A firm that builds moulded model gliders and hires them to flying clubs needs a thin servo for wings and tails. It turns a control horn to the angle set by the receiver's pulses and holds it there. The wing is barely thicker than the servo. Club pilots land in long grass with the flaps down, which drives the horn backwards, and the wing bay collects dew and dust. Damaged drive parts are changed at the club bench with a screwdriver, without soldering.

The servo drops into an existing moulded tray and takes stock horns and leads. The firm wants 4,000 a year at a factory cost of about €40.

The maker is a small precision shop that turns, mills, grinds, hobs, moulds plastic, rubber and metal powder, bends sheet and assembles electronics. It buys in castings, plating, heat treatment, motors and standard parts. Its taps start at M1.6 and its hobs at module 0.3.

| Need | Target or limit |
|---|---|
| Tray opening | 23.9 × 8.3 mm |
| Fixing holes at each end, 27.3 mm apart | 1.9 mm on the centre line, 1.5 mm at 2.5 mm to each side |
| Length over fixings | 33 mm |
| Below / above mounting face, without horn | 22 / 12 mm |
| Mass, without horn or wing harness | 14 g |
| Stall torque at 8.4 V, either way | 0.58 N m (58 N on a 10 mm horn) |
| Lasting torque, swinging | 0.2 N m |
| Speed at 8.4 V, unloaded | 750°/s |
| Travel | ±60° |
| Free play at the horn | 1° |
| Supply | 3.5 to 8.4 V, 2 A at most |
| Horn | 15-tooth spline, 3.9 mm, M2 screw |
| Plug | three poles, 2.54 mm pitch |
| Air in the wing | −10 to 45 °C, dew, dust |

**Design reasoning**

## What the grass does to the horn

Stall gives 0.58 N m, which is 58 N on a 10 mm horn. I take the load that a flap caught in grass sends back as similar, so I size teeth, shafts and bearings for 0.58 N m both ways, for moments only. Heat and wear follow from the lasting 0.2 N m. The tray opening allows a case of 23.5 × 8.0 mm, and the 8 mm governs everything inside.

## A motor as thick as the case

The motor can lie along the case or stand beside the output shaft. Lying down, it needs a crown gear at its fastest mesh. Standing, it needs only spur gears and uses the 22 mm of depth, so it stands.

Inside 0.4 mm walls it could be 7.2 mm across, with 19% less section than at 8 mm. I let it be 7.96 mm, so that its can shows through both broad faces. A 3 mm wide window on each face removes the feather edge that the bore would leave.

A brushless motor has no brushes to wear, but it needs three half-bridges and a way to sense the rotor. The price aim decides for a brushed one, with a light coreless cup for quick reversals. Its 4.7 ohm winding draws 8.4 / 4.7 = 1.79 A at stall and gives 3.9 mN m, both at 20 °C. Unloaded it turns at 36,000 rpm.

## Between too slow and too weak

I assume that the gear train passes 0.7 of the torque. At 200:1 the horn gets 3.9 × 200 × 0.7 = 546 mN m, which is too weak. At 290:1 it reaches at most 36,000 × 6 / 290 = 745°/s, which is too slow. I choose 242:1, for 0.66 N m at 20 °C and 893°/s before friction.

Four meshes would need 3.94:1 each. With the last wheel at 6.75 mm pitch diameter, its pinion would be 1.7 mm, which leaves almost no rim around a 1.2 mm pin. Five meshes average 3:1: 12:43, 12:44, 14:42, 12:30 and 11:27.

All axes stand in one row. Gears 1 and 3 share one pin, gears 2 and 4 the next. Gear 3 could run loose on the output axle and save space, but its pinion has a 2.0 mm root circle, and with a 0.5 mm rim the axle would shrink to 1 mm. On the first pin it leaves room for a 2.5 mm axle.

## Teeth that carry 172 N

The last wheel has a 3.375 mm pitch radius: 580 / 3.375 = 172 N. The two meshes before it carry 79 and 30 N. Module therefore grows from 0.15 to 0.25 mm and face width from 0.4 to 2.45 mm. In the last mesh, 172 / (2.45 × 0.25) = 281 MPa before the tooth form is counted; I estimate up to 950 MPa in the root fillets. That calls for case-hardened steel, 16MnCr5.

The fine teeth are below our hobs, and each compound gear's pinion stands directly on its wheel, with no room for a hob to run out. So each gear is moulded in one piece from steel powder, sintered and hardened. One piece also saves pressing a wheel onto each pinion, which helps the price. The compound gears' bores are drilled before hardening and gauged after it, to +0.032 mm.

Gear 4 loads its pin with 172 + 79 = 251 N. Taken as simply supported between deck and cover, with each mesh load at mid-face, the 1.19 mm pin sees about 166 × 1.32 / 0.165 = 1,330 MPa, so both pins are bought hardened.

## Holding the output shaft in 8 mm

The tooth load is 172 / cos 25° = 190 N. With the pushrod pulling the worst way for each, the upper bearing takes about 211 N and the lower 83 N. The upper one is 4 × 7 × 2 mm: its bore passes the 3.9 mm spline, and its seat leaves a 0.5 mm wall. I estimate 1.8 times its static rating at stall and 0.6 times at 0.2 N m. The lower one is 2 × 6 × 2.3 mm.

The lower bearing's 83 N acts 3.8 mm below the wheel, which bends the 2.5 mm axle to 83 × 3.8 / 1.53 = 206 MPa.

## Knowing the angle, and stopping

A magnetic sensor does not wear, but the price aim favours a potentiometer. It sits under the deck on a flat of the output shaft. Its track covers 200°, so a tooth under the output wheel meets posts on the deck at ±77°, 17° past the commanded travel.

## Three aluminium pieces

A plastic case would be light, but the upper bearing presses its seat with 211 / (7 × 2) = 15 MPa beside a 0.5 mm wall, and the motor needs a path for its heat. I use 6061-T6. Die casting would still leave the seats to be milled, and 4,000 a year is few to carry its tools. All three pieces are milled and anodised.

The cover has the mounting tabs, the upper bearing and the pin tops. The holes, 27.3 mm apart, set the tab plate at 30 mm. The middle case carries motor, pins, lower bearing and sensor, and the lower case closes the electronics. Seats that set gear centres are cut in one set-up per piece, within a 0.02 mm position zone.

Four M1.2 screws hold the stack. M1.6 could be tapped, but its clearance hole would leave only 0.13 mm to the motor bore, against 0.33 mm now. The M1.2 screws form their own thread over 1.8 mm of the lower case.

## Board, heat and wires

The 12.65 × 6.9 mm board lies across the case under the sensor, whose legs are soldered into it. A silicone pad presses it against its ledges and leads heat from the motor's transistors into the lower case. The logic runs at 3.3 V, so the regulator has 0.2 V to spare at the lowest supply. The board is to come lacquered against dew, all but its pads, and its joints are to be lacquered after soldering.

Stall takes 1.79 A at 20 °C, but would take 8.4 / 4.15 = 2.02 A with the winding at −10 °C, just over what the supply and the board's transistors are meant for. So the controller reads the current across a shunt and holds the motor to 1.9 A, which leaves 0.1 A for the logic and for error.

Two 0.6 mm motor wires run down a channel 1.3 mm wide beside the can. The flat three-core lead leaves through a rubber collar, above the bottom of the motor pocket, so it can bend within the depth limit.

## Building and reopening it

Pins and lower bearing are pressed into the deck, then the motor is bonded in from below. Shim, spacers and greased gears are stacked, and the output gear follows at neutral. The cover, with its bearing, goes on over the posts. From below come the sensor, the board with its soldering, and the lower case, set in a soft polyurethane sealant. Four screws then close the case.

Left open, the windows and seams would let in dew and dust. Beside the can each window has corners 0.3 mm deep, and past the motor's ends it leaves gaps of 0.4 mm above and 0.1 mm below. All are filled with the same sealant, below the case's face. The cover's seam is only to be greased, so that it still opens.

For service, the same screws free the cover. The output shaft is a push fit in both bearings, so the output gear and the four compound gears lift out without soldering. The motor, with its bonded pinion, does not. The sealant holds the lower case on meanwhile. Afterwards the cover's seam is greased again, from a small tube that comes with the spare gears, and neutral is stored again.

## Check against the brief

The stronger winding, the closer gears and seats, the new upper bearing, the wider last three meshes, the shaft seal, the lacquer and the cover's grease are still missing from the model and hold up its release.

- **Opening:** met, 23.5 × 8.0 mm in 23.9 × 8.3 mm.
- **Fixings:** holes met as given, 1.9 and 1.5 mm, 27.3 mm apart; 30 mm long of 33 mm, met.
- **Below / above mounting face:** met, 19.1 of 22 mm and 10.5 of 12 mm with the horn screw.
- **Mass:** met, 12.5 g of 14 g.
- **Stall torque:** missed with a hot winding: 0.66 / 1.33 = 0.50 N m at 105 °C. Up to about 55 °C the motor reaches it, if the train passes 0.7, but it overloads the upper bearing. The motor must get a winding with 1.33 × 0.58 / 0.66 = 1.17 times the stall torque, which draws more current. That leaves nothing over, so the train's 0.7 and the magnet's loss when warm must be measured before the winding is chosen.
- **Grass landings:** not shown. A motor holding at stall gives way only above 3.9 × 242 = 944 mN m at the horn, 63% over what I sized for. The controller must ease its hold when driven back, and the landing load must be measured.
- **Lasting torque:** to be tested. I estimate a 60 K rise in the winding, so 105 °C in 45 °C air, which the motor's maker must allow.
- **Speed:** to be tested. It holds if drag stays under 16% of motor stall torque.
- **Travel:** met, ±60° between stops at ±77°.
- **Free play:** missed. The teeth give 0.58° and the bores about as much, an estimated 1.1°, and more with bores over size. The gear bores must be drilled under size and lapped after hardening, to a fit still to be worked out that leaves them 1 − 0.58 = 0.42°; this adds an operation per gear. Seats at the edges of their 0.02 mm zone would open the last mesh by 2 × 0.02 × tan 25° = 0.019 mm, or another 0.32°, so that zone and the backlash must both be halved; how much the moulded teeth vary is to be measured.
- **Supply:** not settled at 8.4 V. The motor's 1.9 A and the logic's 0.01 A make 1.91 A, which leaves 0.09 A for the error of the shunt and its reading; that error has to be worked out. The stronger winding, with fewer turns, would draw 1.17² × 1.79 = 2.45 A even at 20 °C; held to 1.9 A it still gives 0.66 × 1.9 / (1.79 × 1.17) = 0.60 N m. Running at 3.5 V is to be tested.
- **Horn and plug:** met, 15 teeth, 3.9 mm and M2; three poles, 2.54 mm.
- **Air in the wing:** missed for dew and dust, and to be tested once sealed. The board is to be lacquered and the windows and seams closed, but the output shaft has no seal, and the bearings are open. The roof over the upper bearing is 0.32 mm thick, too thin to hold a sealing ring. Room for one has to be worked out, with the load that a higher horn adds to that bearing; the seal's drag costs speed.
- **Bench repair:** still open. The output and compound gears are changed singly, but the spacers are sorted to leave 0.03 mm of end play, so the gears' ground lengths need a tolerance that lets any gear fit. The motor, its pinion and the sensor, which are bonded and soldered in, and the pins and bearings, which are pressed in, can't be changed singly. These are supplied as one spare unit, the case complete with cover, spacers and lead, because the spacers are sorted to suit deck and cover. The club moves its gears over with the screwdriver, without soldering; the unit's price has to be worked out. How often the formed threads can be reused is to be tested.
- **Cost at 4,000 a year:** not costed; parts and work have to be added up against €40. The brushed motor, potentiometer and one-piece gears serve it.

Three weak spots must go. The upper bearing is overloaded at stall; a plain bronze bush in its place would see 211 / (4 × 2) = 26 MPa, with its play and drag to be worked out. The last three meshes see up to 2,600 MPa on their flanks, over the 2,400 MPa or so that case-hardened steel takes for moments, so they need wider faces. Some gear bores will fail the gauge until they are lapped. With its winding at −10 °C the motor would stall at 0.66 × 4.7 / 4.15 = 0.75 N m. Held to 1.9 A it gives 0.66 × 1.9 / 1.79 = 0.70 N m, which still raises the drive's loads by 21% over those I sized for. Without the current limit, the stronger winding would stall at 1.17 × 0.75 = 0.88 N m in the cold; held to 1.9 A it gives 0.60 N m, still 3% over, which the changed parts must carry. A full-speed hit on the stop also needs a test.

design.py (build123d, millimetres) builds the pieces and their assembly, and ends with product, the parts list, where each made piece names the folder of its shop programs. Its other words: bodies: what moves as one, the first standing still; joins: how the copies of a body hold; joints: a tree, each at 0 in the pose drawn; couples: gears, screws, belts and cables; cables: drawn only; order: each copy with the way it comes from, and how far; show: about six seconds of the product at work; yearly: how many are made in a year; spec: the ratings, loads, sizes and flows of such a product; drives: what moves each axis; tools: tool points with their payload; tolerances: datums, sizes and fits that matter, by piece.

FILE: design.py
"""Thin coreless servo for model gliders: 23.5 x 8 x 26.3 mm, 12.5 g, 0.58 N m at 8.4 V.

Pieces are built with X along the case, Y through its thickness and Z along the shafts.
Z = 0 is the seam under the tab plate."""

import math
from collections import namedtuple

from build123d import *


# Case
CASE_L, CASE_T, CASE_R = 23.5, 8.0, 1.0
TAB_SPAN, PLATE_T = 30.0, 1.1
TAB_HOLE_X, TAB_HOLE_Y, TAB_MID_D, TAB_SIDE_D = 13.65, 2.5, 1.9, 1.5
DOME_L, DOME_TOP = 21.0, 7.2
SEAM_Z, STEP_Z, BODY_Z, POCKET_Z = -6.6, -8.5, -12.2, -19.1
POCKET_R, BULGE_X = 4.4, -4.7
WINDOW_W, WINDOW_Y, WINDOW_TOP, WINDOW_END = 3.0, 3.85, -1.2, -18.0
EDGE = 0.1
LEAD_L, LEAD_W, TIP_W = 0.3, 0.1, 0.15  # lead-ins: their length, and their width in thin walls and on the ends of shafts
SCREW_X, SCREW_Y, SCREW_HEAD_D, SCREW_HEAD_H = 10.65, 2.9, 1.9, 1.1
SCREW_D, SCREW_PITCH, SCREW_L, SCREW_CLEAR_D = 1.2, 0.25, 9.5, 1.3  # ordered to length: 1.5 d engage, and no tip stands out
SCREW_PILOT_D, SCREW_PILOT_L = 1.1, 2.6  # the screws form their own thread, as taps start at M1.6
SCREWS = [(x, y) for x in (-SCREW_X, SCREW_X) for y in (-SCREW_Y, SCREW_Y)]
TAB_MID_HOLES = [(x, 0) for x in (-TAB_HOLE_X, TAB_HOLE_X)]
TAB_SIDE_HOLES = [(x, y) for x in (-TAB_HOLE_X, TAB_HOLE_X) for y in (-TAB_HOLE_Y, TAB_HOLE_Y)]

# Gear train, 242 : 1, case-hardened and greased. Gears 1 and 3 run on the first pin, gears 2 and 4 on the second
# At stall the last three meshes carry 30, 79 and 172 N, with up to 950 MPa in the root fillets and 2600 MPa on the flanks.
# The last two pinions have rims of 1.2 and 1.15 tooth depths. With the bores at size, the output has 1.1 deg of free play, half of it in the teeth.
# The teeth are finer than the finest hob, so the gears are moulded in steel
# A mesh: module, pinion teeth, wheel teeth, pressure angle, the pinion's shift out and the wheel's in, addendum, the room in the pinion's roots, backlash, the wheel's underside and face width
Mesh = namedtuple("Mesh", "module pinion wheel angle shift addendum clearance backlash z face")
MESH = {
    1: Mesh(0.15, 12, 43, 20, 0.4, 0.95, 0.35, 0.024, -0.8, 0.4),  # motor to gear 1, low on the first pin
    2: Mesh(0.15, 12, 44, 20, 0.4, 0.95, 0.35, 0.024, -0.3, 0.4),  # to gear 2, low on the second pin
    3: Mesh(0.15, 14, 42, 25, 0.3, 0.95, 0.2, 0.02, 0.2, 0.6),  # back to gear 3, high on the first pin
    4: Mesh(0.2, 12, 30, 25, 0.2, 0.95, 0.2, 0.02, 0.9, 1.25),  # to gear 4, high on the second pin
    5: Mesh(0.25, 11, 27, 25, 0.4, 0.9, 0.25, 0.02, 2.25, 2.45),  # to the output gear
}
WHEEL_CLEARANCE, PINION_FILLET, WHEEL_FILLET = 0.2, 0.25, 0.45  # the room in the wheels' roots and the heights of the root fillets, in modules
CENTRES = {n: m.module * (m.pinion + m.wheel) / 2 for n, m in MESH.items()}
OUTPUT_X = 6.5
PIN_B_X = OUTPUT_X - CENTRES[5]
PIN_A_X = PIN_B_X - CENTRES[2]
MOTOR_X = PIN_A_X - CENTRES[1]
AXIS_X = {0: MOTOR_X, 1: PIN_A_X, 2: PIN_B_X, 3: PIN_A_X, 4: PIN_B_X, 5: OUTPUT_X}
FIT, BOND, PLAY, SLIP, END_PLAY = 0.01, 0.02, 0.03, 0.05, 0.03  # on the pins, for adhesive, in the motor, slip fit, along the shafts
PIN_GRIP, RING_GRIP, ROTOR_GRIP = 0.02, 0.01, 0.01  # interference of the pins, the bearings (N7) and the sensor's rotor
BORE_A, BORE_B, PIN_A_L, PIN_B_L = 1.0, 1.2, 6.0, 10.0
PIN_A_D, PIN_B_D = BORE_A - FIT, BORE_B - FIT
GEAR_BORE = {1: BORE_A, 2: BORE_B, 3: BORE_A, 4: BORE_B}  # sized by a drill and gauged once hard, as reamers start at 2 and bore wheels at 3
GEAR_HUB_D = {1: 1.5, 2: 1.8, 3: 1.9, 4: 2.2}  # a plain hub on each pinion is its thrust face
BORE_LEAD = 0.1
BORE_OVER, SEAT_POSITION = 0.032, 0.02  # how far a bore may gauge over size, and the position zone of the seats of motor, pins and bearings

# Output gear; the spline is the standard for 15-tooth, 3.9 mm servo horns
SPLINE_TEETH, SPLINE_D, SPLINE_ROOT_D, SPLINE_LAND = 15, 3.9, 3.4, 0.2
SPLINE_Z, SPLINE_TOP, SPLINE_CHAMFER = 7.3, 10.1, 0.15
HORN_THREAD, HORN_PITCH, HORN_THREAD_L, HORN_DRILL_L, HORN_SCREW_L = 2.0, 0.4, 3.7, 4.5, 3.0
HORN_HEAD_D, HORN_HEAD_H = 3.6, 0.4
HORN_ARM, HORN_Z = 10.0, (SPLINE_Z + SPLINE_TOP) / 2  # where the pushrod acts
SHOULDER_D, AXLE_D, AXLE_FILLET = 4.4, 2.5, 0.3  # the shoulder holds outward thrust and the axle's end inward thrust
SHAFT_D, SHAFT_END, FLAT_TOP, FLAT_X = 1.5, -5.0, -3.05, 0.45  # the end that turns the sensor
TRAVEL = 60  # commanded, each way
STOP_TOOTH_R, STOP_TOOTH_Z, STOP_TOOTH_ANGLE = 3.5, 0.1, 13  # under the wheel; it meets a post of the deck at 77 deg each way

# Open ball bearings MR74 and 692: bore, outside, width, outside of the inner ring, underside
# At stall, with the pushrod, the 692 carries 0.8 x its static rating. The MR74, the largest that passes the spline and fits an 8 mm case,
# carries 0.6 x its own at the lasting torque, and up to 1.8 x for the moment of a stall
Bearing = namedtuple("Bearing", "bore d width ring z")
UPPER = Bearing(4.0, 7.0, 2.0, 4.75, 4.8)
LOWER = Bearing(2.0, 6.0, 2.3, 3.15, -2.7)
UPPER_SEAT_D, LOWER_SEAT_D = UPPER.d - RING_GRIP, LOWER.d - RING_GRIP
GEAR_TOP = {1: MESH[3].z, 2: MESH[4].z, 3: MESH[5].z, 4: UPPER.z - END_PLAY}  # both ends of each gear are ground

# Inside of the gear cover, and the deck
GEAR_ROOM_L, GEAR_ROOM_W, ROOM_R = 20.2, 7.2, 2.0
RIB_Z, RIB_W, ROOF_Z = 2.6, 2.2, 6.6
RELIEF_D, RELIEF_H, SPLINE_HOLE_D = 5.6, 0.08, 4.2
POST_H, MOTOR_POST_X, MOTOR_POST_W, STOP_POST_X = 2.1, -8.6, 4.4, 3.4  # three posts guide the cover on before it meets the pins
WHEEL_ROOM_D, BEARING_WAY_D = 7.0, 6.1
DECK_Z, WELL_Z, WELL_END_X = LOWER.z + LOWER.width, -0.9, 3.0
BOSS_HOLE_D, SHAFT_HOLE_D = 3.0, 4.2
PIN_B_Z, PIN_ROOM, PIN_LEAD = -3.5, 0.15, 0.15

# Coreless motor; its black end cap fills the end of the window
MOTOR_D, MOTOR_Z, CAN_L, CAP_L = 7.96, -1.6, 15.8, 0.5
MOTOR_BORE_D = 8.05  # with a gap for the adhesive
MOTOR_SHAFT_D, MOTOR_SHAFT_L, MOTOR_BOSS_D, MOTOR_BOSS_H = 1.0, 1.6, BOSS_HOLE_D - FIT, 0.6
CAN_BORE_D, CUP_D, CUP_BORE_D, MAGNET_D, MAGNET_L, END_WALL = 6.8, 6.5, 5.5, 5.2, 11.5, 1.0
MOTOR_PINION_Z, MOTOR_PINION_L, MOTOR_FLAT_X = WELL_Z, 0.9, 0.4
TAG_L, TAG_W, TAG_T, TAG_Y, TAG_X = 2.4, 0.8, 0.15, 0.7, -2.1

# Room for the sensor, the board and the wires
BAY_W, BAY_TOP = 6.4, -4.1
KEY_X, KEY_D, KEY_H = 9.4, 3.6, 0.5
BOARD_ROOM_Z, PAD_Z, FLOOR_Z, SUMP_Z = -7.4, -9.6, -11.7, -18.5
LEAD_ROOM_X, CELLAR_X1, CELLAR_W, CELLAR_R, SUMP_W = 5.0, 10.3, 6.6, 2.3, 6.9
POT_W, POT_R, POT_TOP, POT_H, POT_PLAY = 6.4, 1.6, -3.1, 2.0, 0.2  # the shaft centres it, and the adhesive fills the play
POT_ROTOR_D, POT_LEG_D, POT_LEG_END, POT_LEG_PITCH, POT_LEG_Y = 2.8, 0.4, -7.5, 1.3, 2.45
POT_LEGS = [(k * POT_LEG_PITCH, POT_LEG_Y) for k in (-1, 0, 1)]
BOARD_X0, BOARD_X1, BOARD_W, BOARD_R, BOARD_T, BOARD_HOLE_D = -2.3, 10.35, 6.9, 2.95, 0.8, 0.6
LEDGE_Z, REBATE_GAP, BOARD_GAP = -6.3, 0.1, 0.15  # the board lies against the ledges of a rebate in the middle case, and clears the lower case
BOARD_Z = LEDGE_Z - BOARD_T
BRIDGE_X, PAD_L, PAD_W, PAD_T = 2.0, 4.0, 5.0, 2.0  # the H-bridge squeezes the pad by a fifth, which keeps the board on its ledges
FILM_W, FILM_T = 6.5, 0.1

# Lead and collar
LEAD_X, CORE_D = 8.5, 1.0
COLLAR_L, COLLAR_W, COLLAR_R, COLLAR_OUT = 2.8, 4.6, 0.9, 0.7
COLLAR_LIP, COLLAR_LIP_T, COLLAR_LIP_R, WIRE_D = 0.3, 0.8, 1.5, 0.6
COLLAR_GRIP = 0.2  # its hole is this much smaller than the collar, and its slot than the lead
LEAD_PADS = [(LEAD_X, k * 1.15) for k in (-1, 0, 1)]  # signal, plus, ground
MOTOR_PADS = [(-1.5, k * TAG_Y) for k in (-1, 1)]
SENSOR_PADS = [(OUTPUT_X + x, y) for x, y in POT_LEGS]
PLUG_L, PLUG_W, PLUG_T, PLUG_PITCH, PLUG_KEY = 14.0, 7.9, 2.6, 2.54, 0.6  # JR servo plug, 2.54 mm pitch
PLUG_X, PLUG_Y = 48.0, -20.5

# Brass shim and spacers, sorted by length to set the end play of each stack: outside, bore, underside, top
Spacer = namedtuple("Spacer", "d bore z top")
SPACER = {
    0: Spacer(2.2, BORE_A + SLIP, WELL_Z, MESH[1].z),
    1: Spacer(1.9, BORE_A + SLIP, GEAR_TOP[3] + END_PLAY, RIB_Z),
    2: Spacer(1.6, BORE_B + SLIP, WELL_Z, MESH[2].z),
}

UP = (Align.CENTER, Align.CENTER, Align.MIN)
DOWN = (Align.CENTER, Align.CENTER, Align.MAX)


def level(z):
    return Plane.XY.offset(z)


def polar(radius, degrees):
    return (radius * math.cos(math.radians(degrees)), radius * math.sin(math.radians(degrees)))


def strip(x0, x1, width, radius=None):
    """An outline on the case's centre line from x0 to x1, with round ends unless a corner radius is given."""
    with BuildSketch() as outline:
        with Locations(((x0 + x1) / 2, 0)):
            if radius is None:
                SlotOverall(x1 - x0, width)
            elif radius:
                RectangleRounded(x1 - x0, width, radius)
            else:
                Rectangle(x1 - x0, width)
    return outline.sketch


def half_section(corners):
    """The half section of a round piece, from its (radius, height) corners."""
    with BuildSketch(Plane.XZ) as section:
        Polygon(*corners, align=None)
    return section.sketch


def on(z, outline):
    return level(z) * outline


def toothed(mesh, teeth):
    """The outline of a mesh's pinion or wheel: involute flanks, full round roots, and a tooth on +X."""
    module = mesh.module
    shift, clearance, fillet_h = (mesh.shift, mesh.clearance, PINION_FILLET) if teeth == mesh.pinion else (-mesh.shift, WHEEL_CLEARANCE, WHEEL_FILLET)
    pitch_r, pressure, pitch = module * teeth / 2, math.radians(mesh.angle), 360 / teeth
    base_r, tip_r = pitch_r * math.cos(pressure), pitch_r + module * (mesh.addendum + shift)
    root_r = tip_r - module * (2 * mesh.addendum + clearance)
    foot_r = max(base_r, root_r + fillet_h * module)
    thickness = module * (math.pi / 2 + 2 * shift * math.tan(pressure)) - mesh.backlash / 2
    flank = []
    for r in (foot_r + (tip_r - foot_r) * (k / 5) ** 1.5 for k in range(6)):
        roll = math.acos(min(base_r / r, 1))
        flank.append((r, math.degrees(thickness / (2 * pitch_r) + math.tan(pressure) - pressure - math.tan(roll) + roll)))
    foot_a, tip_a = flank[0][1], flank[-1][1]
    with BuildSketch() as outline:
        with BuildLine():
            for turn in (k * pitch for k in range(teeth)):
                Spline([polar(r, turn - a) for r, a in flank])
                ThreePointArc(polar(tip_r, turn - tip_a), polar(tip_r, turn), polar(tip_r, turn + tip_a))
                Spline([polar(r, turn + a) for r, a in reversed(flank)])
                ThreePointArc(polar(foot_r, turn + foot_a), polar(root_r, turn + pitch / 2), polar(foot_r, turn + pitch - foot_a))
        make_face()
    return outline.sketch


def sector(radius, half_angle):
    """A slice of a disc about +X."""
    with BuildSketch() as outline:
        with BuildLine():
            Polyline(polar(radius, half_angle), (0, 0), polar(radius, -half_angle))
            ThreePointArc(polar(radius, -half_angle), (radius, 0), polar(radius, half_angle))
        make_face()
    return outline.sketch


def bore_section(diameter, length):
    """A bore with a lead-in at both ends."""
    r, c = diameter / 2, BORE_LEAD
    return half_section([(0, 0), (r + c, 0), (r, c), (r, length - c), (r + c, length), (0, length)])


def d_hole(diameter, flat_x):
    """The outline of a hole with a flat on +X."""
    with BuildSketch() as outline:
        Circle(diameter / 2)
        with Locations((flat_x, 0)):
            Rectangle(diameter, diameter, align=(Align.MIN, Align.CENTER), mode=Mode.SUBTRACT)
    return outline.sketch


# Outlines of the case
CASE = strip(-CASE_L / 2, CASE_L / 2, CASE_T, CASE_R)
PLATE = strip(-TAB_SPAN / 2, TAB_SPAN / 2, CASE_T, CASE_R)
DOME = strip(-DOME_L / 2, DOME_L / 2, CASE_T)
GEAR_ROOM = strip(-GEAR_ROOM_L / 2, GEAR_ROOM_L / 2, GEAR_ROOM_W)
PILOT = strip(-(GEAR_ROOM_L - SLIP) / 2, (GEAR_ROOM_L - SLIP) / 2, GEAR_ROOM_W - SLIP)
MOTOR_POST = strip(-CASE_L / 2, MOTOR_POST_X, MOTOR_POST_W, 0)
STOP_POSTS = strip(STOP_POST_X, OUTPUT_X, CASE_T, 0)
WELL = strip(MOTOR_POST_X, WELL_END_X, GEAR_ROOM_W, ROOM_R)
BAY = strip(MOTOR_X - BAY_W / 2, OUTPUT_X + BAY_W / 2, BAY_W)
KEYWAY = strip(OUTPUT_X, KEY_X + KEY_D / 2, KEY_D)
POT_SEAT = strip(OUTPUT_X - (POT_W + POT_PLAY) / 2, OUTPUT_X + (POT_W + POT_PLAY) / 2, POT_W + POT_PLAY, POT_R + POT_PLAY / 2)
REBATE, BOARD_ROOM = (strip(MOTOR_X - BOARD_R - gap, BOARD_X1 + gap, BOARD_W + 2 * gap, BOARD_R + gap) for gap in (REBATE_GAP, BOARD_GAP))
CELLAR, LEAD_ROOM = (strip(x, CELLAR_X1, CELLAR_W, CELLAR_R) for x in (MOTOR_X - CELLAR_R, LEAD_ROOM_X))
SUMP = strip(MOTOR_X - SUMP_W / 2, BULGE_X + SUMP_W / 2, SUMP_W)
COLLAR_HOLE = strip(LEAD_X - (COLLAR_L - COLLAR_GRIP) / 2, LEAD_X + (COLLAR_L - COLLAR_GRIP) / 2, COLLAR_W - COLLAR_GRIP, COLLAR_R - COLLAR_GRIP / 2)
COLLAR_SLOT = strip(-(3 * CORE_D - COLLAR_GRIP) / 2, (3 * CORE_D - COLLAR_GRIP) / 2, CORE_D - COLLAR_GRIP).rotate(Axis.Z, 90)
WINDOWS = [(MOTOR_X, y) for y in (-WINDOW_Y, WINDOW_Y)]


def cover_room(side):
    """The deep part of the gear room on the motor side (-1) or the output side (1) of the rib."""
    rib_x = PIN_A_X + side * RIB_W / 2
    with BuildSketch() as room:
        add(GEAR_ROOM)
        add(strip(*sorted((rib_x, side * TAB_SPAN)), GEAR_ROOM_W, ROOM_R), mode=Mode.INTERSECT)
    return room.sketch


def pocket_outline():
    """The motor pocket: round about the motor, and bulging toward the lead for the motor wires."""
    with BuildSketch() as outline:
        with Locations((MOTOR_X, 0)):
            Circle(POCKET_R)
        add(CASE, mode=Mode.INTERSECT)
        add(strip(MOTOR_X - CASE_T / 2, BULGE_X + CASE_T / 2, CASE_T))
    return outline.sketch


def disc(x, diameter):
    """A circle on the case's centre line."""
    with BuildSketch() as outline:
        with Locations((x, 0)):
            Circle(diameter / 2)
    return outline.sketch


def lead_in(outline, z, way, width=LEAD_W):
    """The flared mouth of a seat that begins at z and runs up (1) or down (-1)."""
    with BuildPart() as flare:
        with BuildSketch(Plane((0, 0, z), (1, 0, 0), (0, 0, way))):
            add(outline)
            offset(amount=width)
        extrude(amount=LEAD_L, taper=math.degrees(math.atan(width / LEAD_L)))
    return flare.part


def posts():
    """What is left of a spigot for the cover: a post at the motor end, and the pair that stops the output gear."""
    with BuildPart() as spigot:
        extrude(PILOT, POST_H)
        chamfer(spigot.edges().group_by(Axis.Z)[-1], LEAD_L)
        extrude(MOTOR_POST + STOP_POSTS, POST_H, dir=(0, 0, 1), mode=Mode.INTERSECT)
    return spigot.part


def tongue():
    """It clocks the lower case in the middle case; the mouth of the board's room cuts it to a crescent."""
    with BuildPart() as key:
        extrude(on(SEAM_Z, disc(KEY_X, KEY_D - SLIP)), KEY_H)
        chamfer(key.edges().group_by(Axis.Z)[-1], LEAD_L)
        with BuildSketch(level(SEAM_Z)):
            add(BOARD_ROOM)
            offset(amount=LEAD_W)
        extrude(amount=KEY_H, mode=Mode.SUBTRACT)
    return key.part


def pin_hole(diameter, depth):
    """A flat-bottomed hole with a lead-in, from Z = 0 down."""
    r = diameter / 2
    with BuildPart() as hole:
        revolve(half_section([(0, 0), (r + PIN_LEAD, 0), (r, -0.6 * PIN_LEAD), (r, -depth), (0, -depth)]), Axis.Z)
    return hole.part


def make_gear_cover():
    with BuildPart() as cover:
        extrude(PLATE, PLATE_T)
        extrude(DOME, DOME_TOP)
        chamfer(cover.edges().group_by(Axis.Z)[0] + cover.edges().group_by(Axis.Z)[-1], EDGE)
        extrude(GEAR_ROOM, RIB_Z, mode=Mode.SUBTRACT)
        extrude(cover_room(-1), ROOF_Z, mode=Mode.SUBTRACT)
        extrude(cover_room(1), UPPER.z, mode=Mode.SUBTRACT)
        with Locations((OUTPUT_X, 0)):  # bearing seat, relieved above the inner ring
            Cylinder(UPPER_SEAT_D / 2, UPPER.z + UPPER.width, align=UP, mode=Mode.SUBTRACT)
            Cylinder(RELIEF_D / 2, UPPER.z + UPPER.width + RELIEF_H, align=UP, mode=Mode.SUBTRACT)
            Hole(SPLINE_HOLE_D / 2)
        add(lead_in(GEAR_ROOM, 0, 1), mode=Mode.SUBTRACT)
        add(lead_in(disc(OUTPUT_X, UPPER_SEAT_D), UPPER.z, 1, (GEAR_ROOM_W - UPPER_SEAT_D) / 2), mode=Mode.SUBTRACT)
        with Locations(Location((PIN_A_X, 0, RIB_Z), (180, 0, 0))):
            add(pin_hole(BORE_A, MOTOR_Z + PIN_A_L + PIN_ROOM - RIB_Z), mode=Mode.SUBTRACT)
        with Locations(Location((PIN_B_X, 0, UPPER.z), (180, 0, 0))):
            add(pin_hole(BORE_B, PIN_B_Z + PIN_B_L + PIN_ROOM - UPPER.z), mode=Mode.SUBTRACT)
        for places, diameter in ((TAB_MID_HOLES, TAB_MID_D), (TAB_SIDE_HOLES, TAB_SIDE_D), (SCREWS, SCREW_CLEAR_D)):
            with Locations(*places):
                Hole(diameter / 2)
    return cover.part


def make_middle_case():
    with BuildPart() as case:
        extrude(CASE, SEAM_Z)
        chamfer(case.edges().group_by(Axis.Z)[0], EDGE)
        add(posts())
        extrude(WELL, WELL_Z, mode=Mode.SUBTRACT)
        extrude(on(DECK_Z, disc(PIN_B_X, WHEEL_ROOM_D)), POST_H - DECK_Z, mode=Mode.SUBTRACT)
        with Locations((OUTPUT_X, 0, LOWER.z)):  # bearing seat, and the way to it between the posts
            Cylinder(LOWER_SEAT_D / 2, LOWER.width, align=UP, mode=Mode.SUBTRACT)
        extrude(on(DECK_Z + LEAD_L, disc(OUTPUT_X, BEARING_WAY_D)), POST_H - DECK_Z, mode=Mode.SUBTRACT)
        add(lead_in(disc(OUTPUT_X, LOWER_SEAT_D), DECK_Z + LEAD_L, -1, (BEARING_WAY_D - LOWER_SEAT_D) / 2), mode=Mode.SUBTRACT)
        add(lead_in(disc(OUTPUT_X, BEARING_WAY_D), POST_H, -1), mode=Mode.SUBTRACT)
        with Locations((MOTOR_X, 0, MOTOR_Z)):
            Cylinder(MOTOR_BORE_D / 2, MOTOR_Z - SEAM_Z, align=DOWN, mode=Mode.SUBTRACT)
        add(lead_in(disc(MOTOR_X, MOTOR_BORE_D), SEAM_Z, 1), mode=Mode.SUBTRACT)
        with Locations(*[(x, y, WINDOW_TOP) for x, y in WINDOWS]):
            Cylinder(WINDOW_W / 2, WINDOW_TOP - SEAM_Z, align=DOWN, mode=Mode.SUBTRACT)
        for outline, top in ((REBATE, LEDGE_Z), (BAY, BAY_TOP), (KEYWAY, BAY_TOP), (POT_SEAT, POT_TOP)):
            extrude(on(SEAM_Z, outline), top - SEAM_Z, mode=Mode.SUBTRACT)
        add(lead_in(POT_SEAT, LEDGE_Z, 1), mode=Mode.SUBTRACT)
        for x, diameter in ((MOTOR_X, BOSS_HOLE_D), (OUTPUT_X, SHAFT_HOLE_D)):
            with Locations((x, 0)):
                Hole(diameter / 2)
        with Locations((PIN_A_X, 0, WELL_Z)):
            add(pin_hole(PIN_A_D - PIN_GRIP, WELL_Z - MOTOR_Z), mode=Mode.SUBTRACT)
        with Locations((PIN_B_X, 0, WELL_Z)):
            add(pin_hole(PIN_B_D - PIN_GRIP, WELL_Z - PIN_B_Z), mode=Mode.SUBTRACT)
        with Locations(*SCREWS):
            Hole(SCREW_CLEAR_D / 2)
    return case.part


def make_lower_case():
    with BuildPart() as case:
        extrude(on(SEAM_Z, CASE), BODY_Z - SEAM_Z)
        with Locations((MOTOR_X, 0, STEP_Z)):
            Box(CASE_L, CASE_T, STEP_Z - BODY_Z, align=(Align.MAX, Align.CENTER, Align.MAX), mode=Mode.SUBTRACT)
        extrude(on(STEP_Z, pocket_outline()), POCKET_Z - STEP_Z, dir=(0, 0, 1))
        chamfer(case.edges().group_by(Axis.Z)[0] + case.edges().group_by(Axis.Z)[-1], EDGE)
        add(tongue())
        with Locations((MOTOR_X, 0, WINDOW_END)):
            Cylinder(MOTOR_BORE_D / 2, SEAM_Z - WINDOW_END, align=UP, mode=Mode.SUBTRACT)
        with Locations(*[(x, y, WINDOW_END) for x, y in WINDOWS]):
            Cylinder(WINDOW_W / 2, SEAM_Z - WINDOW_END, align=UP, mode=Mode.SUBTRACT)
        for outline, floor in ((SUMP, SUMP_Z), (BOARD_ROOM, BOARD_ROOM_Z), (CELLAR, PAD_Z), (LEAD_ROOM, FLOOR_Z), (COLLAR_HOLE, BODY_Z)):
            extrude(on(SEAM_Z, outline), floor - SEAM_Z, mode=Mode.SUBTRACT)
        for outline in (disc(MOTOR_X, MOTOR_BORE_D), BOARD_ROOM):
            add(lead_in(outline, SEAM_Z, -1), mode=Mode.SUBTRACT)
        with Locations(*[(x, y, SEAM_Z) for x, y in SCREWS]):
            Hole(SCREW_PILOT_D / 2, SCREW_PILOT_L)
    return case.part


def make_gear(n, stock=0.0, bored=True):
    """Compound gear n: the wheel of mesh n under the pinion of the next. With stock on both ends, and without the bore, it is the moulded blank."""
    wheel, pinion, length = MESH[n], MESH[n + 1], GEAR_TOP[n] - MESH[n].z
    with BuildPart() as gear:
        extrude(on(-stock, toothed(wheel, wheel.wheel)), wheel.face + stock, dir=(0, 0, 1))
        extrude(on(wheel.face, toothed(pinion, pinion.pinion)), pinion.z + pinion.face - wheel.z - wheel.face, dir=(0, 0, 1))
        Cylinder(GEAR_HUB_D[n] / 2, length + stock, align=UP)
        if bored:
            revolve(bore_section(GEAR_BORE[n], length), Axis.Z, mode=Mode.SUBTRACT)
    return gear.part


def make_motor_pinion():
    """It slips on, as so thin a hard hub would split on a press fit; the flat drives it."""
    with BuildPart() as pinion:
        extrude(toothed(MESH[1], MESH[1].pinion), MOTOR_PINION_L, dir=(0, 0, 1))
        extrude(d_hole(MOTOR_SHAFT_D + BOND, MOTOR_FLAT_X + BOND / 2), MOTOR_PINION_L, mode=Mode.SUBTRACT)
    return pinion.part


def spline_grooves():
    """The vee grooves of the horn spline."""
    pitch = 360 / SPLINE_TEETH
    tip_a, root_a = pitch / 2 - math.degrees(SPLINE_LAND / SPLINE_D), math.degrees(SPLINE_LAND / SPLINE_ROOT_D) / 2
    side = [polar(SPLINE_ROOT_D / 2, root_a), polar(SPLINE_D / 2, tip_a), polar(UPPER.bore, tip_a)]
    with BuildSketch() as grooves:
        with PolarLocations(0, SPLINE_TEETH):
            Polygon(*[(x, -y) for x, y in side], *reversed(side), align=None)
    return grooves.sketch


def make_output_gear(stock=0.0, tapped=True):
    """With stock on its journals, and without the tapped hole, it is the moulded blank."""
    mesh, c = MESH[5], SPLINE_CHAMFER
    shoulder_z, journal_top = UPPER.z - END_PLAY, UPPER.z + UPPER.width
    shaft_r, lower_r, upper_r, spline_r = SHAFT_D / 2 + stock, LOWER.bore / 2 + stock, UPPER.bore / 2 + stock, SPLINE_D / 2
    with BuildPart() as gear:
        revolve(half_section([
            (0, SHAFT_END), (SHAFT_D / 2 - TIP_W, SHAFT_END), (shaft_r, SHAFT_END + LEAD_L + 2 * stock), (shaft_r, FLAT_TOP),
            (lower_r, FLAT_TOP + LEAD_L), (lower_r, DECK_Z), (AXLE_D / 2, DECK_Z), (AXLE_D / 2, mesh.z), (SHOULDER_D / 2, mesh.z),
            (SHOULDER_D / 2, shoulder_z), (upper_r, shoulder_z), (upper_r, journal_top), (spline_r, journal_top + LEAD_L),
            (spline_r, SPLINE_TOP - c), (spline_r - c, SPLINE_TOP), (0, SPLINE_TOP)]), Axis.Z)
        fillet(gear.edges().filter_by(GeomType.CIRCLE).filter_by_position(Axis.Z, mesh.z - EDGE, mesh.z + EDGE).sort_by(SortBy.RADIUS)[0], AXLE_FILLET)
        extrude(on(mesh.z, toothed(mesh, mesh.wheel)), mesh.face, dir=(0, 0, 1))
        extrude(on(STOP_TOOTH_Z, sector(STOP_TOOTH_R, STOP_TOOTH_ANGLE)), mesh.z - STOP_TOOTH_Z, dir=(0, 0, 1))
        extrude(on(SPLINE_Z, spline_grooves()), SPLINE_TOP - SPLINE_Z, dir=(0, 0, 1), mode=Mode.SUBTRACT)
        with BuildSketch(Plane.XZ):  # the flat that turns the sensor, with its lead-in
            Polygon((FLAT_X - TIP_W, SHAFT_END), (SHAFT_D, SHAFT_END), (SHAFT_D, FLAT_TOP), (FLAT_X, FLAT_TOP), (FLAT_X, SHAFT_END + LEAD_L), align=None)
        extrude(amount=SHAFT_D, both=True, mode=Mode.SUBTRACT)
        if tapped:
            with Locations((0, 0, SPLINE_TOP)):
                Hole(HORN_THREAD / 2, HORN_THREAD_L)
                Hole((HORN_THREAD - HORN_PITCH) / 2, HORN_DRILL_L)
    return gear.part


def make_spacer(n):
    size = SPACER[n]
    with BuildPart() as spacer:
        Cylinder(size.d / 2, size.top - size.z, align=UP)
        Hole(size.bore / 2)
    return spacer.part


def make_collar():
    """Z = 0 is the floor of the lower case, on which its flange lies."""
    with BuildPart() as collar:
        with BuildSketch():
            RectangleRounded(COLLAR_L + 2 * COLLAR_LIP, COLLAR_W + 2 * COLLAR_LIP, COLLAR_LIP_R)
        extrude(amount=COLLAR_LIP_T)
        with BuildSketch():
            RectangleRounded(COLLAR_L, COLLAR_W, COLLAR_R)
        extrude(amount=BODY_Z - FLOOR_Z - COLLAR_OUT)
        fillet(collar.edges().group_by(Axis.Z)[0], COLLAR_LIP)
        extrude(COLLAR_SLOT, COLLAR_L, both=True, mode=Mode.SUBTRACT)
    return collar.part


def board_outline():
    with BuildSketch() as outline:
        add(strip(BOARD_X0, OUTPUT_X, BOARD_W, CASE_R))
        add(strip(0, BOARD_X1, BOARD_W, BOARD_R))
    return outline.sketch


def make_board():
    with BuildPart() as board:
        extrude(board_outline(), BOARD_T)
        with Locations(*LEAD_PADS, *MOTOR_PADS, *SENSOR_PADS):
            Hole(BOARD_HOLE_D / 2)
    return board.part


PAD = strip(-PAD_L / 2, PAD_L / 2, PAD_W, CASE_R)
FILM = strip(-FILM_W / 2, BULGE_X - MOTOR_X + FILM_W / 2, FILM_W)


def make_thermal_pad():
    with BuildPart() as pad:
        extrude(PAD, PAD_T)
    return pad.part


def make_insulating_film():
    with BuildPart() as film:
        extrude(FILM, FILM_T)
    return film.part


# Bought parts


def make_motor_can():
    """Steel can with its pilot boss and the fixed magnet; Z = 0 is the front face."""
    r, hole_r, c = MOTOR_D / 2, (MOTOR_SHAFT_D + PLAY) / 2, 2 * EDGE
    with BuildPart() as can:
        revolve(half_section([
            (hole_r, MOTOR_BOSS_H), (MOTOR_BOSS_D / 2 - EDGE, MOTOR_BOSS_H), (MOTOR_BOSS_D / 2, MOTOR_BOSS_H - EDGE), (MOTOR_BOSS_D / 2, 0),
            (r - c, 0), (r, -c), (r, -CAN_L), (CAN_BORE_D / 2, -CAN_L), (CAN_BORE_D / 2, -END_WALL), (MAGNET_D / 2, -END_WALL),
            (MAGNET_D / 2, -END_WALL - MAGNET_L), (hole_r, -END_WALL - MAGNET_L)]), Axis.Z)
    return can.part


def make_motor_end_cap():
    with BuildPart() as cap:
        Cylinder(MOTOR_D / 2 - EDGE, CAP_L, align=DOWN)
        Cylinder(CAN_BORE_D / 2, END_WALL, align=UP)
        Cylinder((MOTOR_SHAFT_D + PLAY) / 2, END_WALL, align=UP, mode=Mode.SUBTRACT)
    return cap.part


def make_motor_tag():
    with BuildPart() as tag:
        with Locations((WIRE_D / 2, 0)):
            Box(TAG_L, TAG_W, TAG_T, align=(Align.MAX, Align.CENTER, Align.MAX))
    return tag.part


def make_motor_rotor():
    """Shaft, commutator disc and the self-supporting copper cup."""
    r, disc_z = MOTOR_SHAFT_D / 2, -END_WALL - MAGNET_L - 0.3
    with BuildPart() as rotor:
        revolve(half_section([
            (0, MOTOR_SHAFT_L), (r - EDGE, MOTOR_SHAFT_L), (r, MOTOR_SHAFT_L - EDGE), (r, disc_z), (CUP_BORE_D / 2, disc_z),
            (CUP_BORE_D / 2, -END_WALL - 0.3), (CUP_D / 2, -END_WALL - 0.3), (CUP_D / 2, disc_z - 0.6), (2 * r, disc_z - 0.6),
            (2 * r, END_WALL - CAN_L + END_PLAY), (r, END_WALL - CAN_L + END_PLAY), (r, EDGE - CAN_L), (0, EDGE - CAN_L)]), Axis.Z)
        with Locations((MOTOR_FLAT_X, 0, MOTOR_PINION_Z - MOTOR_Z)):  # the flat that turns the pinion
            Box(MOTOR_SHAFT_D, MOTOR_SHAFT_D, MOTOR_SHAFT_L, align=(Align.MIN, Align.CENTER, Align.MIN), mode=Mode.SUBTRACT)
    return rotor.part


def make_inner_ring(size):
    with BuildPart() as ring:
        Cylinder(size.ring / 2, size.width, align=UP)
        Hole(size.bore / 2)
    return ring.part


def make_outer_ring(size):
    """The outer ring, with the balls and their cage as a plain band, set back from both faces."""
    r, inner, race, w = size.d / 2, (size.ring + SLIP) / 2, (size.d - size.ring + size.bore) / 2, size.width
    with BuildPart() as ring:
        revolve(half_section([
            (inner, EDGE), (race, EDGE), (race, 0), (r - EDGE, 0), (r, EDGE), (r, w - EDGE), (r - EDGE, w), (race, w),
            (race, w - EDGE), (inner, w - EDGE)]), Axis.Z)
    return ring.part


def make_pin(diameter, length):
    """Its tapered end leads the gears and the cover on."""
    r = diameter / 2
    with BuildPart() as pin:
        revolve(half_section([(0, 0), (r - EDGE, 0), (r, EDGE), (r, length - LEAD_L), (r - TIP_W, length), (0, length)]), Axis.Z)
    return pin.part


def make_screw(diameter, length, head_d, head_h):
    """A cross-recess screw; Z = 0 is under the head."""
    with BuildPart() as screw:
        Cylinder(head_d / 2, head_h, align=UP)
        fillet(screw.edges().group_by(Axis.Z)[-1], head_h / 2)
        Cylinder(diameter / 2, length, align=DOWN)
        chamfer(screw.edges().group_by(Axis.Z)[0], diameter / 8)
        with BuildSketch(level(head_h)):
            with PolarLocations(0, 2, angular_range=180):
                Rectangle(0.85 * diameter, diameter / 4)
        extrude(amount=-0.45 * diameter, mode=Mode.SUBTRACT)
    return screw.part


def make_potentiometer():
    """Z = 0 is the face that is bonded under the deck."""
    with BuildPart() as body:
        with BuildSketch():
            RectangleRounded(POT_W, POT_W, POT_R)
        extrude(amount=-POT_H)
        chamfer(body.edges().group_by(Axis.Z)[-1], LEAD_L)
        Hole((POT_ROTOR_D + SLIP) / 2)
        with Locations(*[(x, y, -POT_H) for x, y in POT_LEGS]):
            Cylinder(POT_LEG_D / 2, POT_TOP - POT_H - POT_LEG_END, align=DOWN)
    return body.part


def make_potentiometer_rotor():
    with BuildPart() as rotor:
        Cylinder(POT_ROTOR_D / 2, POT_H, align=DOWN)
        extrude(d_hole(SHAFT_D - ROTOR_GRIP, FLAT_X), -POT_H, mode=Mode.SUBTRACT)
        chamfer(rotor.faces().sort_by(Axis.Z)[-1].inner_wires()[0].edges(), TIP_W)
    return rotor.part


def make_plug():
    """The lead enters at X = 0; two bevelled edges key it."""
    with BuildPart() as plug:
        Box(PLUG_L, PLUG_W, PLUG_T, align=(Align.MIN, Align.CENTER, Align.MIN))
        chamfer(plug.edges().filter_by(Axis.X).group_by(Axis.Z)[0], PLUG_KEY)
        with Locations(*[(0, k * PLUG_PITCH, PLUG_T / 2) for k in (-1, 0, 1)]):
            Box(3, 1.8, 1.8, mode=Mode.SUBTRACT)  # wire entries
            with Locations((PLUG_L, 0, 0)):
                Box(12, 0.9, 0.9, mode=Mode.SUBTRACT)  # contacts
            with Locations((PLUG_L - 5, 0, PLUG_T / 2)):
                Box(3, 1.6, 0.8, mode=Mode.SUBTRACT)  # latch windows
    return plug.part


# Each gear is turned so that its teeth fall into the gaps of the next
TURN = {5: 0.0}
for n in (5, 4, 3, 2, 1):
    toward = 0 if AXIS_X[n] > AXIS_X[n - 1] else 180
    TURN[n - 1] = toward + (180 - MESH[n].wheel * (TURN[n] - toward - 180)) % 360 / MESH[n].pinion

LYING = Location((0, 0, CASE_T / 2), (-90, 0, 0))


def place(x=0.0, y=0.0, z=0.0, turn=0.0):
    return LYING * Location((x, y, z), (0, 0, turn))


def point(x, y, z):
    return [x, z, CASE_T / 2 - y]

if __name__ == "__main__":
    case_screw, motor_tag = make_screw(SCREW_D, SCREW_L, SCREW_HEAD_D, SCREW_HEAD_H), make_motor_tag()
    assembly = Compound(children=[
        place() * make_middle_case(),  # Middle case-1
        place() * make_gear_cover(),  # Gear cover-1
        place() * make_lower_case(),  # Lower case-1
        *[place(x, y, PLATE_T) * case_screw for x, y in SCREWS],  # Case screw
        place(MOTOR_X, 0, MOTOR_Z) * make_motor_can(),  # Motor can-1
        place(MOTOR_X, 0, MOTOR_Z - CAN_L) * make_motor_end_cap(),  # Motor end cap-1
        *[place(TAG_X, y, MOTOR_Z - CAN_L - CAP_L) * motor_tag for y in (-TAG_Y, TAG_Y)],  # Motor tag
        place(MOTOR_X, 0, MOTOR_Z, TURN[0]) * make_motor_rotor(),  # Motor rotor-1
        place(MOTOR_X, 0, MOTOR_PINION_Z, TURN[0]) * make_motor_pinion(),  # Motor pinion-1
        place(PIN_A_X, 0, MOTOR_Z) * make_pin(PIN_A_D, PIN_A_L),  # First gear pin-1
        place(PIN_B_X, 0, PIN_B_Z) * make_pin(PIN_B_D, PIN_B_L),  # Second gear pin-1
        place(AXIS_X[1], 0, MESH[1].z, TURN[1]) * make_gear(1),  # Gear 1-1
        place(AXIS_X[2], 0, MESH[2].z, TURN[2]) * make_gear(2),  # Gear 2-1
        place(AXIS_X[3], 0, MESH[3].z, TURN[3]) * make_gear(3),  # Gear 3-1
        place(AXIS_X[4], 0, MESH[4].z, TURN[4]) * make_gear(4),  # Gear 4-1
        place(OUTPUT_X) * make_output_gear(),  # Output gear-1
        place(AXIS_X[1], 0, SPACER[0].z) * make_spacer(0),  # Shim-1
        place(AXIS_X[1], 0, SPACER[1].z) * make_spacer(1),  # Spacer 1-1
        place(AXIS_X[2], 0, SPACER[2].z) * make_spacer(2),  # Spacer 2-1
        place(OUTPUT_X, 0, UPPER.z) * make_outer_ring(UPPER),  # Upper bearing outer ring-1
        place(OUTPUT_X, 0, UPPER.z) * make_inner_ring(UPPER),  # Upper bearing inner ring-1
        place(OUTPUT_X, 0, LOWER.z) * make_outer_ring(LOWER),  # Lower bearing outer ring-1
        place(OUTPUT_X, 0, LOWER.z) * make_inner_ring(LOWER),  # Lower bearing inner ring-1
        place(OUTPUT_X, 0, SPLINE_TOP) * make_screw(HORN_THREAD, HORN_SCREW_L, HORN_HEAD_D, HORN_HEAD_H),  # Horn screw-1
        place(OUTPUT_X, 0, POT_TOP) * make_potentiometer(),  # Potentiometer-1
        place(OUTPUT_X, 0, POT_TOP) * make_potentiometer_rotor(),  # Potentiometer rotor-1
        place(0, 0, BOARD_Z) * make_board(),  # Control board-1
        place(BRIDGE_X, 0, PAD_Z) * make_thermal_pad(),  # Thermal pad-1
        place(MOTOR_X, 0, SUMP_Z) * make_insulating_film(),  # Insulating film-1
        place(LEAD_X, 0, FLOOR_Z) * make_collar(),  # Cable collar-1
        Location((PLUG_X, PLUG_Y, 0)) * make_plug(),  # Servo plug-1
    ])

ALONG, BACK = [0, 1, 0], [0, -1, 0]
ALUMINIUM, GEAR_STEEL = "aluminium 6061-T6", "case-hardening steel 16MnCr5"
# Motor and potentiometer are servo types ordered by these sizes and ratings, without a catalogue number
MOTOR = "coreless DC motor 8 x 16.3 mm, 8.4 V, 4.7 ohm, 36000 rpm, 3.9 mN m and 1.79 A at stall"
POT = "servo potentiometer 5 kohm, 200 deg, 6.4 mm, hollow D rotor"
BIG_BEARING, SMALL_BEARING = "ball bearing MR74 4x7x2", "ball bearing 692 2x6x2.3"
BODY = ["motor rotor", "gear 1", "gear 2", "gear 3", "gear 4", "output"]
GEAR = ["Motor pinion-1", "Gear 1-1", "Gear 2-1", "Gear 3-1", "Gear 4-1", "Output gear-1"]
MOTOR_PARTS = ["Motor can-1", "Motor end cap-1", "Motor tag-1", "Motor tag-2", "Motor rotor-1"]
CORE_COLOURS = ["#d9ab2e plastic", "#a82a22 plastic", "#3a2620 plastic"]
# The way of the yellow core: place, direction, and how far the flat lead leans over
LEAD_WAY = [((11.3, -15.6, 4.9), [1, -0.1, 0], 10), ((14.7, -15.9, 4.7), [1, -0.15, -0.1], 12), ((19.9, -17.6, 4.0), [1, -0.32, -0.15], 17),
            ((26.7, -19.4, 3.1), [1, -0.15, -0.1], 20), ((30.2, -19.3, 2.8), [1, -0.05, -0.08], 26), ((34.8, -19.9, 2.5), [1, -0.15, -0.05], 22)]


def core(k):
    """One core of the flat lead: on edge from the board through the collar, then laid flat into the plug."""
    side = 1 - k
    return {"d": CORE_D, "finish": CORE_COLOURS[k], "through": [
        ["case", point(*LEAD_PADS[k], BOARD_Z), BACK],
        ["case", point(LEAD_X, -side * CORE_D, FLOOR_Z + COLLAR_LIP_T), BACK],
        ["case", point(LEAD_X, -side * CORE_D, BODY_Z - COLLAR_OUT), BACK],
        *[["case", list(Vector(at) + Vector(0, *polar(k * CORE_D, lean - 90))), way] for at, way, lean in LEAD_WAY],
        ["case", [PLUG_X - 7, PLUG_Y - side * CORE_D, PLUG_T / 2], [1, 0, 0]],
        ["case", [PLUG_X + 1.5, PLUG_Y - side * PLUG_PITCH, PLUG_T / 2], [1, 0, 0]]]}


def motor_wire(k):
    x, y = MOTOR_PADS[k]
    return {"d": WIRE_D, "finish": ("red plastic", "black plastic")[k], "through": [
        ["case", point(x, y, BOARD_Z), BACK], ["case", point(TAG_X, y, PAD_Z), BACK], ["case", point(TAG_X, y, MOTOR_Z - CAN_L - CAP_L), BACK]]}


def seat(x, z, diameter):
    """A bore on the case's centre line that sets a centre distance of the gears."""
    return {"at": [x, 0, z], "d": diameter, "position": SEAT_POSITION}


product = {
    "name": "Thin coreless RC servo, 8 mm",
    "yearly": 4000,
    "pieces": {
        "Gear cover": {"folder": "gear_cover", "material": ALUMINIUM, "finish": "#ddd3a4 anodised aluminium"},
        "Middle case": {"folder": "middle_case", "material": ALUMINIUM, "finish": "#34363c anodised aluminium"},
        "Lower case": {"folder": "lower_case", "material": ALUMINIUM, "finish": "#34363c anodised aluminium"},
        "Motor pinion": {"folder": "motor_pinion", "material": GEAR_STEEL, "finish": "steel"},
        **{f"Gear {n}": {"folder": f"gear_{n}", "material": GEAR_STEEL, "finish": "steel"} for n in GEAR_TOP},
        "Output gear": {"folder": "output_gear", "material": GEAR_STEEL, "finish": "steel", "threads": [
            {"male": False, "d": HORN_THREAD, "pitch": HORN_PITCH, "from": [0, 0, SPLINE_TOP], "to": [0, 0, SPLINE_TOP - HORN_THREAD_L]}]},
        "Shim": {"folder": "shim", "material": "brass C360", "finish": "brass"},
        **{f"Spacer {n}": {"folder": f"spacer_{n}", "material": "brass C360", "finish": "brass"} for n in (1, 2)},
        "Control board": {"folder": "control_board", "material": "FR4", "finish": "green plastic"},
        "Thermal pad": {"folder": "thermal_pad", "material": "silicone", "finish": "#8fb4d0 rubber"},
        "Insulating film": {"folder": "insulating_film", "material": "PET", "finish": "#d08a20 plastic"},
        "Cable collar": {"folder": "cable_collar", "material": "rubber NBR", "finish": "black rubber"},
        "Motor can": {"bought": MOTOR, "material": "steel", "finish": "nickel", "grams": 3.7},
        "Motor end cap": {"bought": MOTOR, "material": "PBT-GF30", "finish": "black plastic", "grams": 0.12},
        "Motor tag": {"bought": MOTOR, "material": "brass", "finish": "brass"},
        "Motor rotor": {"bought": MOTOR, "material": "copper", "finish": "copper", "grams": 0.57},
        "Potentiometer": {"bought": POT, "material": "PBT-GF30", "finish": "#3f8f5a plastic", "grams": 0.2},
        "Potentiometer rotor": {"bought": POT, "material": "acetal (POM)", "finish": "white plastic", "grams": 0.02},
        "Upper bearing outer ring": {"bought": BIG_BEARING, "material": "bearing steel 100Cr6", "finish": "steel", "grams": 0.16},
        "Upper bearing inner ring": {"bought": BIG_BEARING, "material": "bearing steel 100Cr6", "finish": "steel", "grams": 0.07},
        "Lower bearing outer ring": {"bought": SMALL_BEARING, "material": "bearing steel 100Cr6", "finish": "steel", "grams": 0.2},
        "Lower bearing inner ring": {"bought": SMALL_BEARING, "material": "bearing steel 100Cr6", "finish": "steel", "grams": 0.08},
        "First gear pin": {"bought": "hardened and ground pin 0.99 x 6, gauge grade", "material": "bearing steel 100Cr6", "finish": "steel", "grams": 0.04},
        "Second gear pin": {"bought": "hardened and ground pin 1.19 x 10, gauge grade", "material": "bearing steel 100Cr6", "finish": "steel", "grams": 0.09},
        "Case screw": {"bought": "thread-forming precision pan head screw M1.2 x 9.5, cross recess", "material": "steel", "finish": "nickel", "grams": 0.09,
                       "threads": [{"male": True, "d": SCREW_D, "pitch": -SCREW_PITCH, "from": [0, 0, 0], "to": [0, 0, -SCREW_L]}]},
        "Horn screw": {"bought": "thin head screw M2 x 3, cross recess", "material": "steel", "finish": "blackened steel", "grams": 0.09,
                       "threads": [{"male": True, "d": HORN_THREAD, "pitch": HORN_PITCH, "from": [0, 0, 0], "to": [0, 0, -HORN_SCREW_L]}]},
        "Servo plug": {"bought": "JR servo plug, 3 poles, 2.54 mm, 8.4 V DC 3 A", "material": "PA6", "finish": "black plastic", "grams": 0.45},
    },
    "bodies": {
        "case": ["Middle case-1"],
        "output": ["Output gear-1", "Horn screw-1", "Upper bearing inner ring-1", "Lower bearing inner ring-1", "Potentiometer rotor-1"],
        **{BODY[n]: [GEAR[n]] for n in GEAR_TOP},
        "motor rotor": ["Motor rotor-1", "Motor pinion-1"],
    },
    "joins": [
        ["Motor can-1", "Middle case-1", "glue"],
        ["Motor pinion-1", "Motor rotor-1", "glue"],
        ["First gear pin-1", "Middle case-1", "press"],
        ["Second gear pin-1", "Middle case-1", "press"],
        ["Lower bearing outer ring-1", "Middle case-1", "press"],
        ["Upper bearing outer ring-1", "Gear cover-1", "press"],
        # Both inner rings are size-for-size push fits, so that cover and output gear come off by hand
        ["Lower bearing inner ring-1", "Output gear-1", "press"],
        ["Upper bearing inner ring-1", "Output gear-1", "press"],
        ["Potentiometer rotor-1", "Output gear-1", "press"],
        ["Potentiometer-1", "Middle case-1", "glue"],
        ["Control board-1", "Potentiometer-1", "solder"],
        # The pad clings by its own tack, and the film by its adhesive back
        ["Thermal pad-1", "Lower case-1", "glue"],
        ["Insulating film-1", "Lower case-1", "glue"],
        ["Cable collar-1", "Lower case-1", "press"],
        ["Lower case-1", "Middle case-1", "glue"],  # a soft sealant, which also fills the edges of the windows
    ],
    "joints": [
        {"name": "output", "type": "hinge", "on": "case", "moves": "output", "at": point(OUTPUT_X, 0, UPPER.z), "axis": ALONG, "range": [-TRAVEL, TRAVEL]},
        *[{"name": BODY[n], "type": "hinge", "on": "case", "moves": BODY[n], "at": point(AXIS_X[n], 0, MESH[n].z), "axis": ALONG} for n in (4, 3, 2, 1)],
        {"name": "motor rotor", "type": "hinge", "on": "case", "moves": "motor rotor", "at": point(MOTOR_X, 0, MOTOR_Z), "axis": ALONG},
    ],
    "couples": [{"follows": BODY[n - 1], "drive": BODY[n], "ratio": -MESH[n].wheel / MESH[n].pinion, "between": [GEAR[n - 1], GEAR[n]]} for n in (5, 4, 3, 2, 1)],
    "drives": [{"joint": "output", "by": ["Motor can-1", "Motor rotor-1"], "rated": 0.2, "peak": 0.58, "speed": 750, "brake": False}],
    "tools": [{"on": "Output gear-1", "at": point(OUTPUT_X + HORN_ARM, 0, HORN_Z), "payload_kg": 5.9}],
    # Supply: 3.5 to 8.4 V from the receiver, 1.91 A at most, by the plug (3 A) and the red and brown cores to the board's J1.
    # Logic: 3.3 V, 10 mA, from the regulator U2, for the controller U1, the gates that it drives and the potentiometer.
    # Command: the yellow core to J1 and through R1 to U1. Sensor: its three legs stand in the board at RV1; the wiper goes to U1's converter.
    # Motor: the H-bridge Q1 to Q4 (30 V, 2 A on this board), switched by U1, the upper pair through Q5 and Q6; two 30 AWG wires from J2.
    # U1 reads the motor's current across a shunt between the bridge and ground, and holds it to 1.9 A.
    # There is no brake or stop button: it stops with its supply. U1 backs the drive off after half a second of stall, and when
    # its own temperature sensor passes 80 C; its program is left out
    "cables": [*[core(k) for k in range(3)], *[motor_wire(k) for k in range(2)]],
    "order": [
        {"put": ["Middle case-1"]},
        {"put": ["First gear pin-1", "Second gear pin-1"], "from": ALONG, "travel": 6},
        {"put": ["Lower bearing outer ring-1", "Lower bearing inner ring-1"], "from": ALONG, "travel": 10},
        {"group": "motor", "steps": [{"put": MOTOR_PARTS}, {"put": ["Motor pinion-1"], "from": ALONG, "travel": 4}]},
        {"put": ["@motor"], "from": BACK, "travel": 10},
        {"put": ["Shim-1", "Spacer 2-1"], "from": ALONG, "travel": 10},
        # Each gear goes onto its pin with bore and teeth greased
        *[{"put": [GEAR[n]], "from": ALONG, "travel": 10} for n in GEAR_TOP],
        {"put": ["Spacer 1-1"], "from": ALONG, "travel": 10},
        {"put": ["Output gear-1"], "from": ALONG, "travel": 13},  # at neutral, until its axle seats on the lower bearing
        {"group": "cover", "steps": [
            {"put": ["Gear cover-1"]},
            {"put": ["Upper bearing outer ring-1", "Upper bearing inner ring-1"], "from": BACK, "travel": 10}]},
        {"put": ["@cover"], "from": ALONG, "travel": 13},
        # The sensor is pushed onto the flat by its rotor, from the open underside, and is bonded where the shaft centres it
        {"put": ["Potentiometer-1", "Potentiometer rotor-1"], "from": BACK, "travel": 20},
        # The board is soldered while it lies on its ledges; so is the lead, threaded through the lower case
        {"put": ["Control board-1"], "path": [[0, -2, 0], [16, 0, 0]]},
        {"group": "lower case", "steps": [
            {"put": ["Lower case-1"]},
            {"put": ["Insulating film-1", "Thermal pad-1", "Cable collar-1"], "from": ALONG, "travel": 15}]},
        {"put": ["@lower case"], "from": BACK, "travel": 15},
        {"put": [f"Case screw-{n}" for n in (1, 2, 3, 4)], "from": ALONG, "travel": 17},
        {"put": ["Horn screw-1"], "from": ALONG, "travel": 6},  # all five screws go in with thread locker
        {"put": ["Servo plug-1"], "from": [1, 0, 0], "travel": 10},
    ],
    "show": [
        {"move": {"output": TRAVEL}, "seconds": 1.2},
        {"move": {"output": -TRAVEL}, "seconds": 2},
        {"move": {"output": TRAVEL / 3}, "seconds": 1.2},
        {"move": {"output": -TRAVEL / 3}, "seconds": 0.8},
        {"move": {"output": 0}, "seconds": 0.8},
    ],
    "tolerances": {
        "Middle case": {"features": [
            seat(MOTOR_X, (WELL_Z + MOTOR_Z) / 2, BOSS_HOLE_D),
            seat(PIN_A_X, (WELL_Z + MOTOR_Z) / 2, PIN_A_D - PIN_GRIP),
            seat(PIN_B_X, (WELL_Z + PIN_B_Z) / 2, PIN_B_D - PIN_GRIP),
            seat(OUTPUT_X, LOWER.z + LOWER.width / 2, LOWER_SEAT_D)]},
        "Gear cover": {"features": [
            seat(PIN_A_X, RIB_Z + BORE_A, BORE_A),
            seat(PIN_B_X, UPPER.z + BORE_B, BORE_B),
            seat(OUTPUT_X, UPPER.z + UPPER.width / 2, UPPER_SEAT_D)]},
        **{f"Gear {n}": {"features": [{"at": [0, 0, MESH[n].face], "d": bore, "size": [0, BORE_OVER]}]} for n, bore in GEAR_BORE.items()},
    },
    "spec": {"grams": 12.5, "volts": 8.4, "loads": [
        {"joint": "output", "newton_metres": 0.58}, {"on": "Output gear-1", "newtons": 58, "way": [1, 0, 0], "at": point(OUTPUT_X, 0, HORN_Z)}]},
}
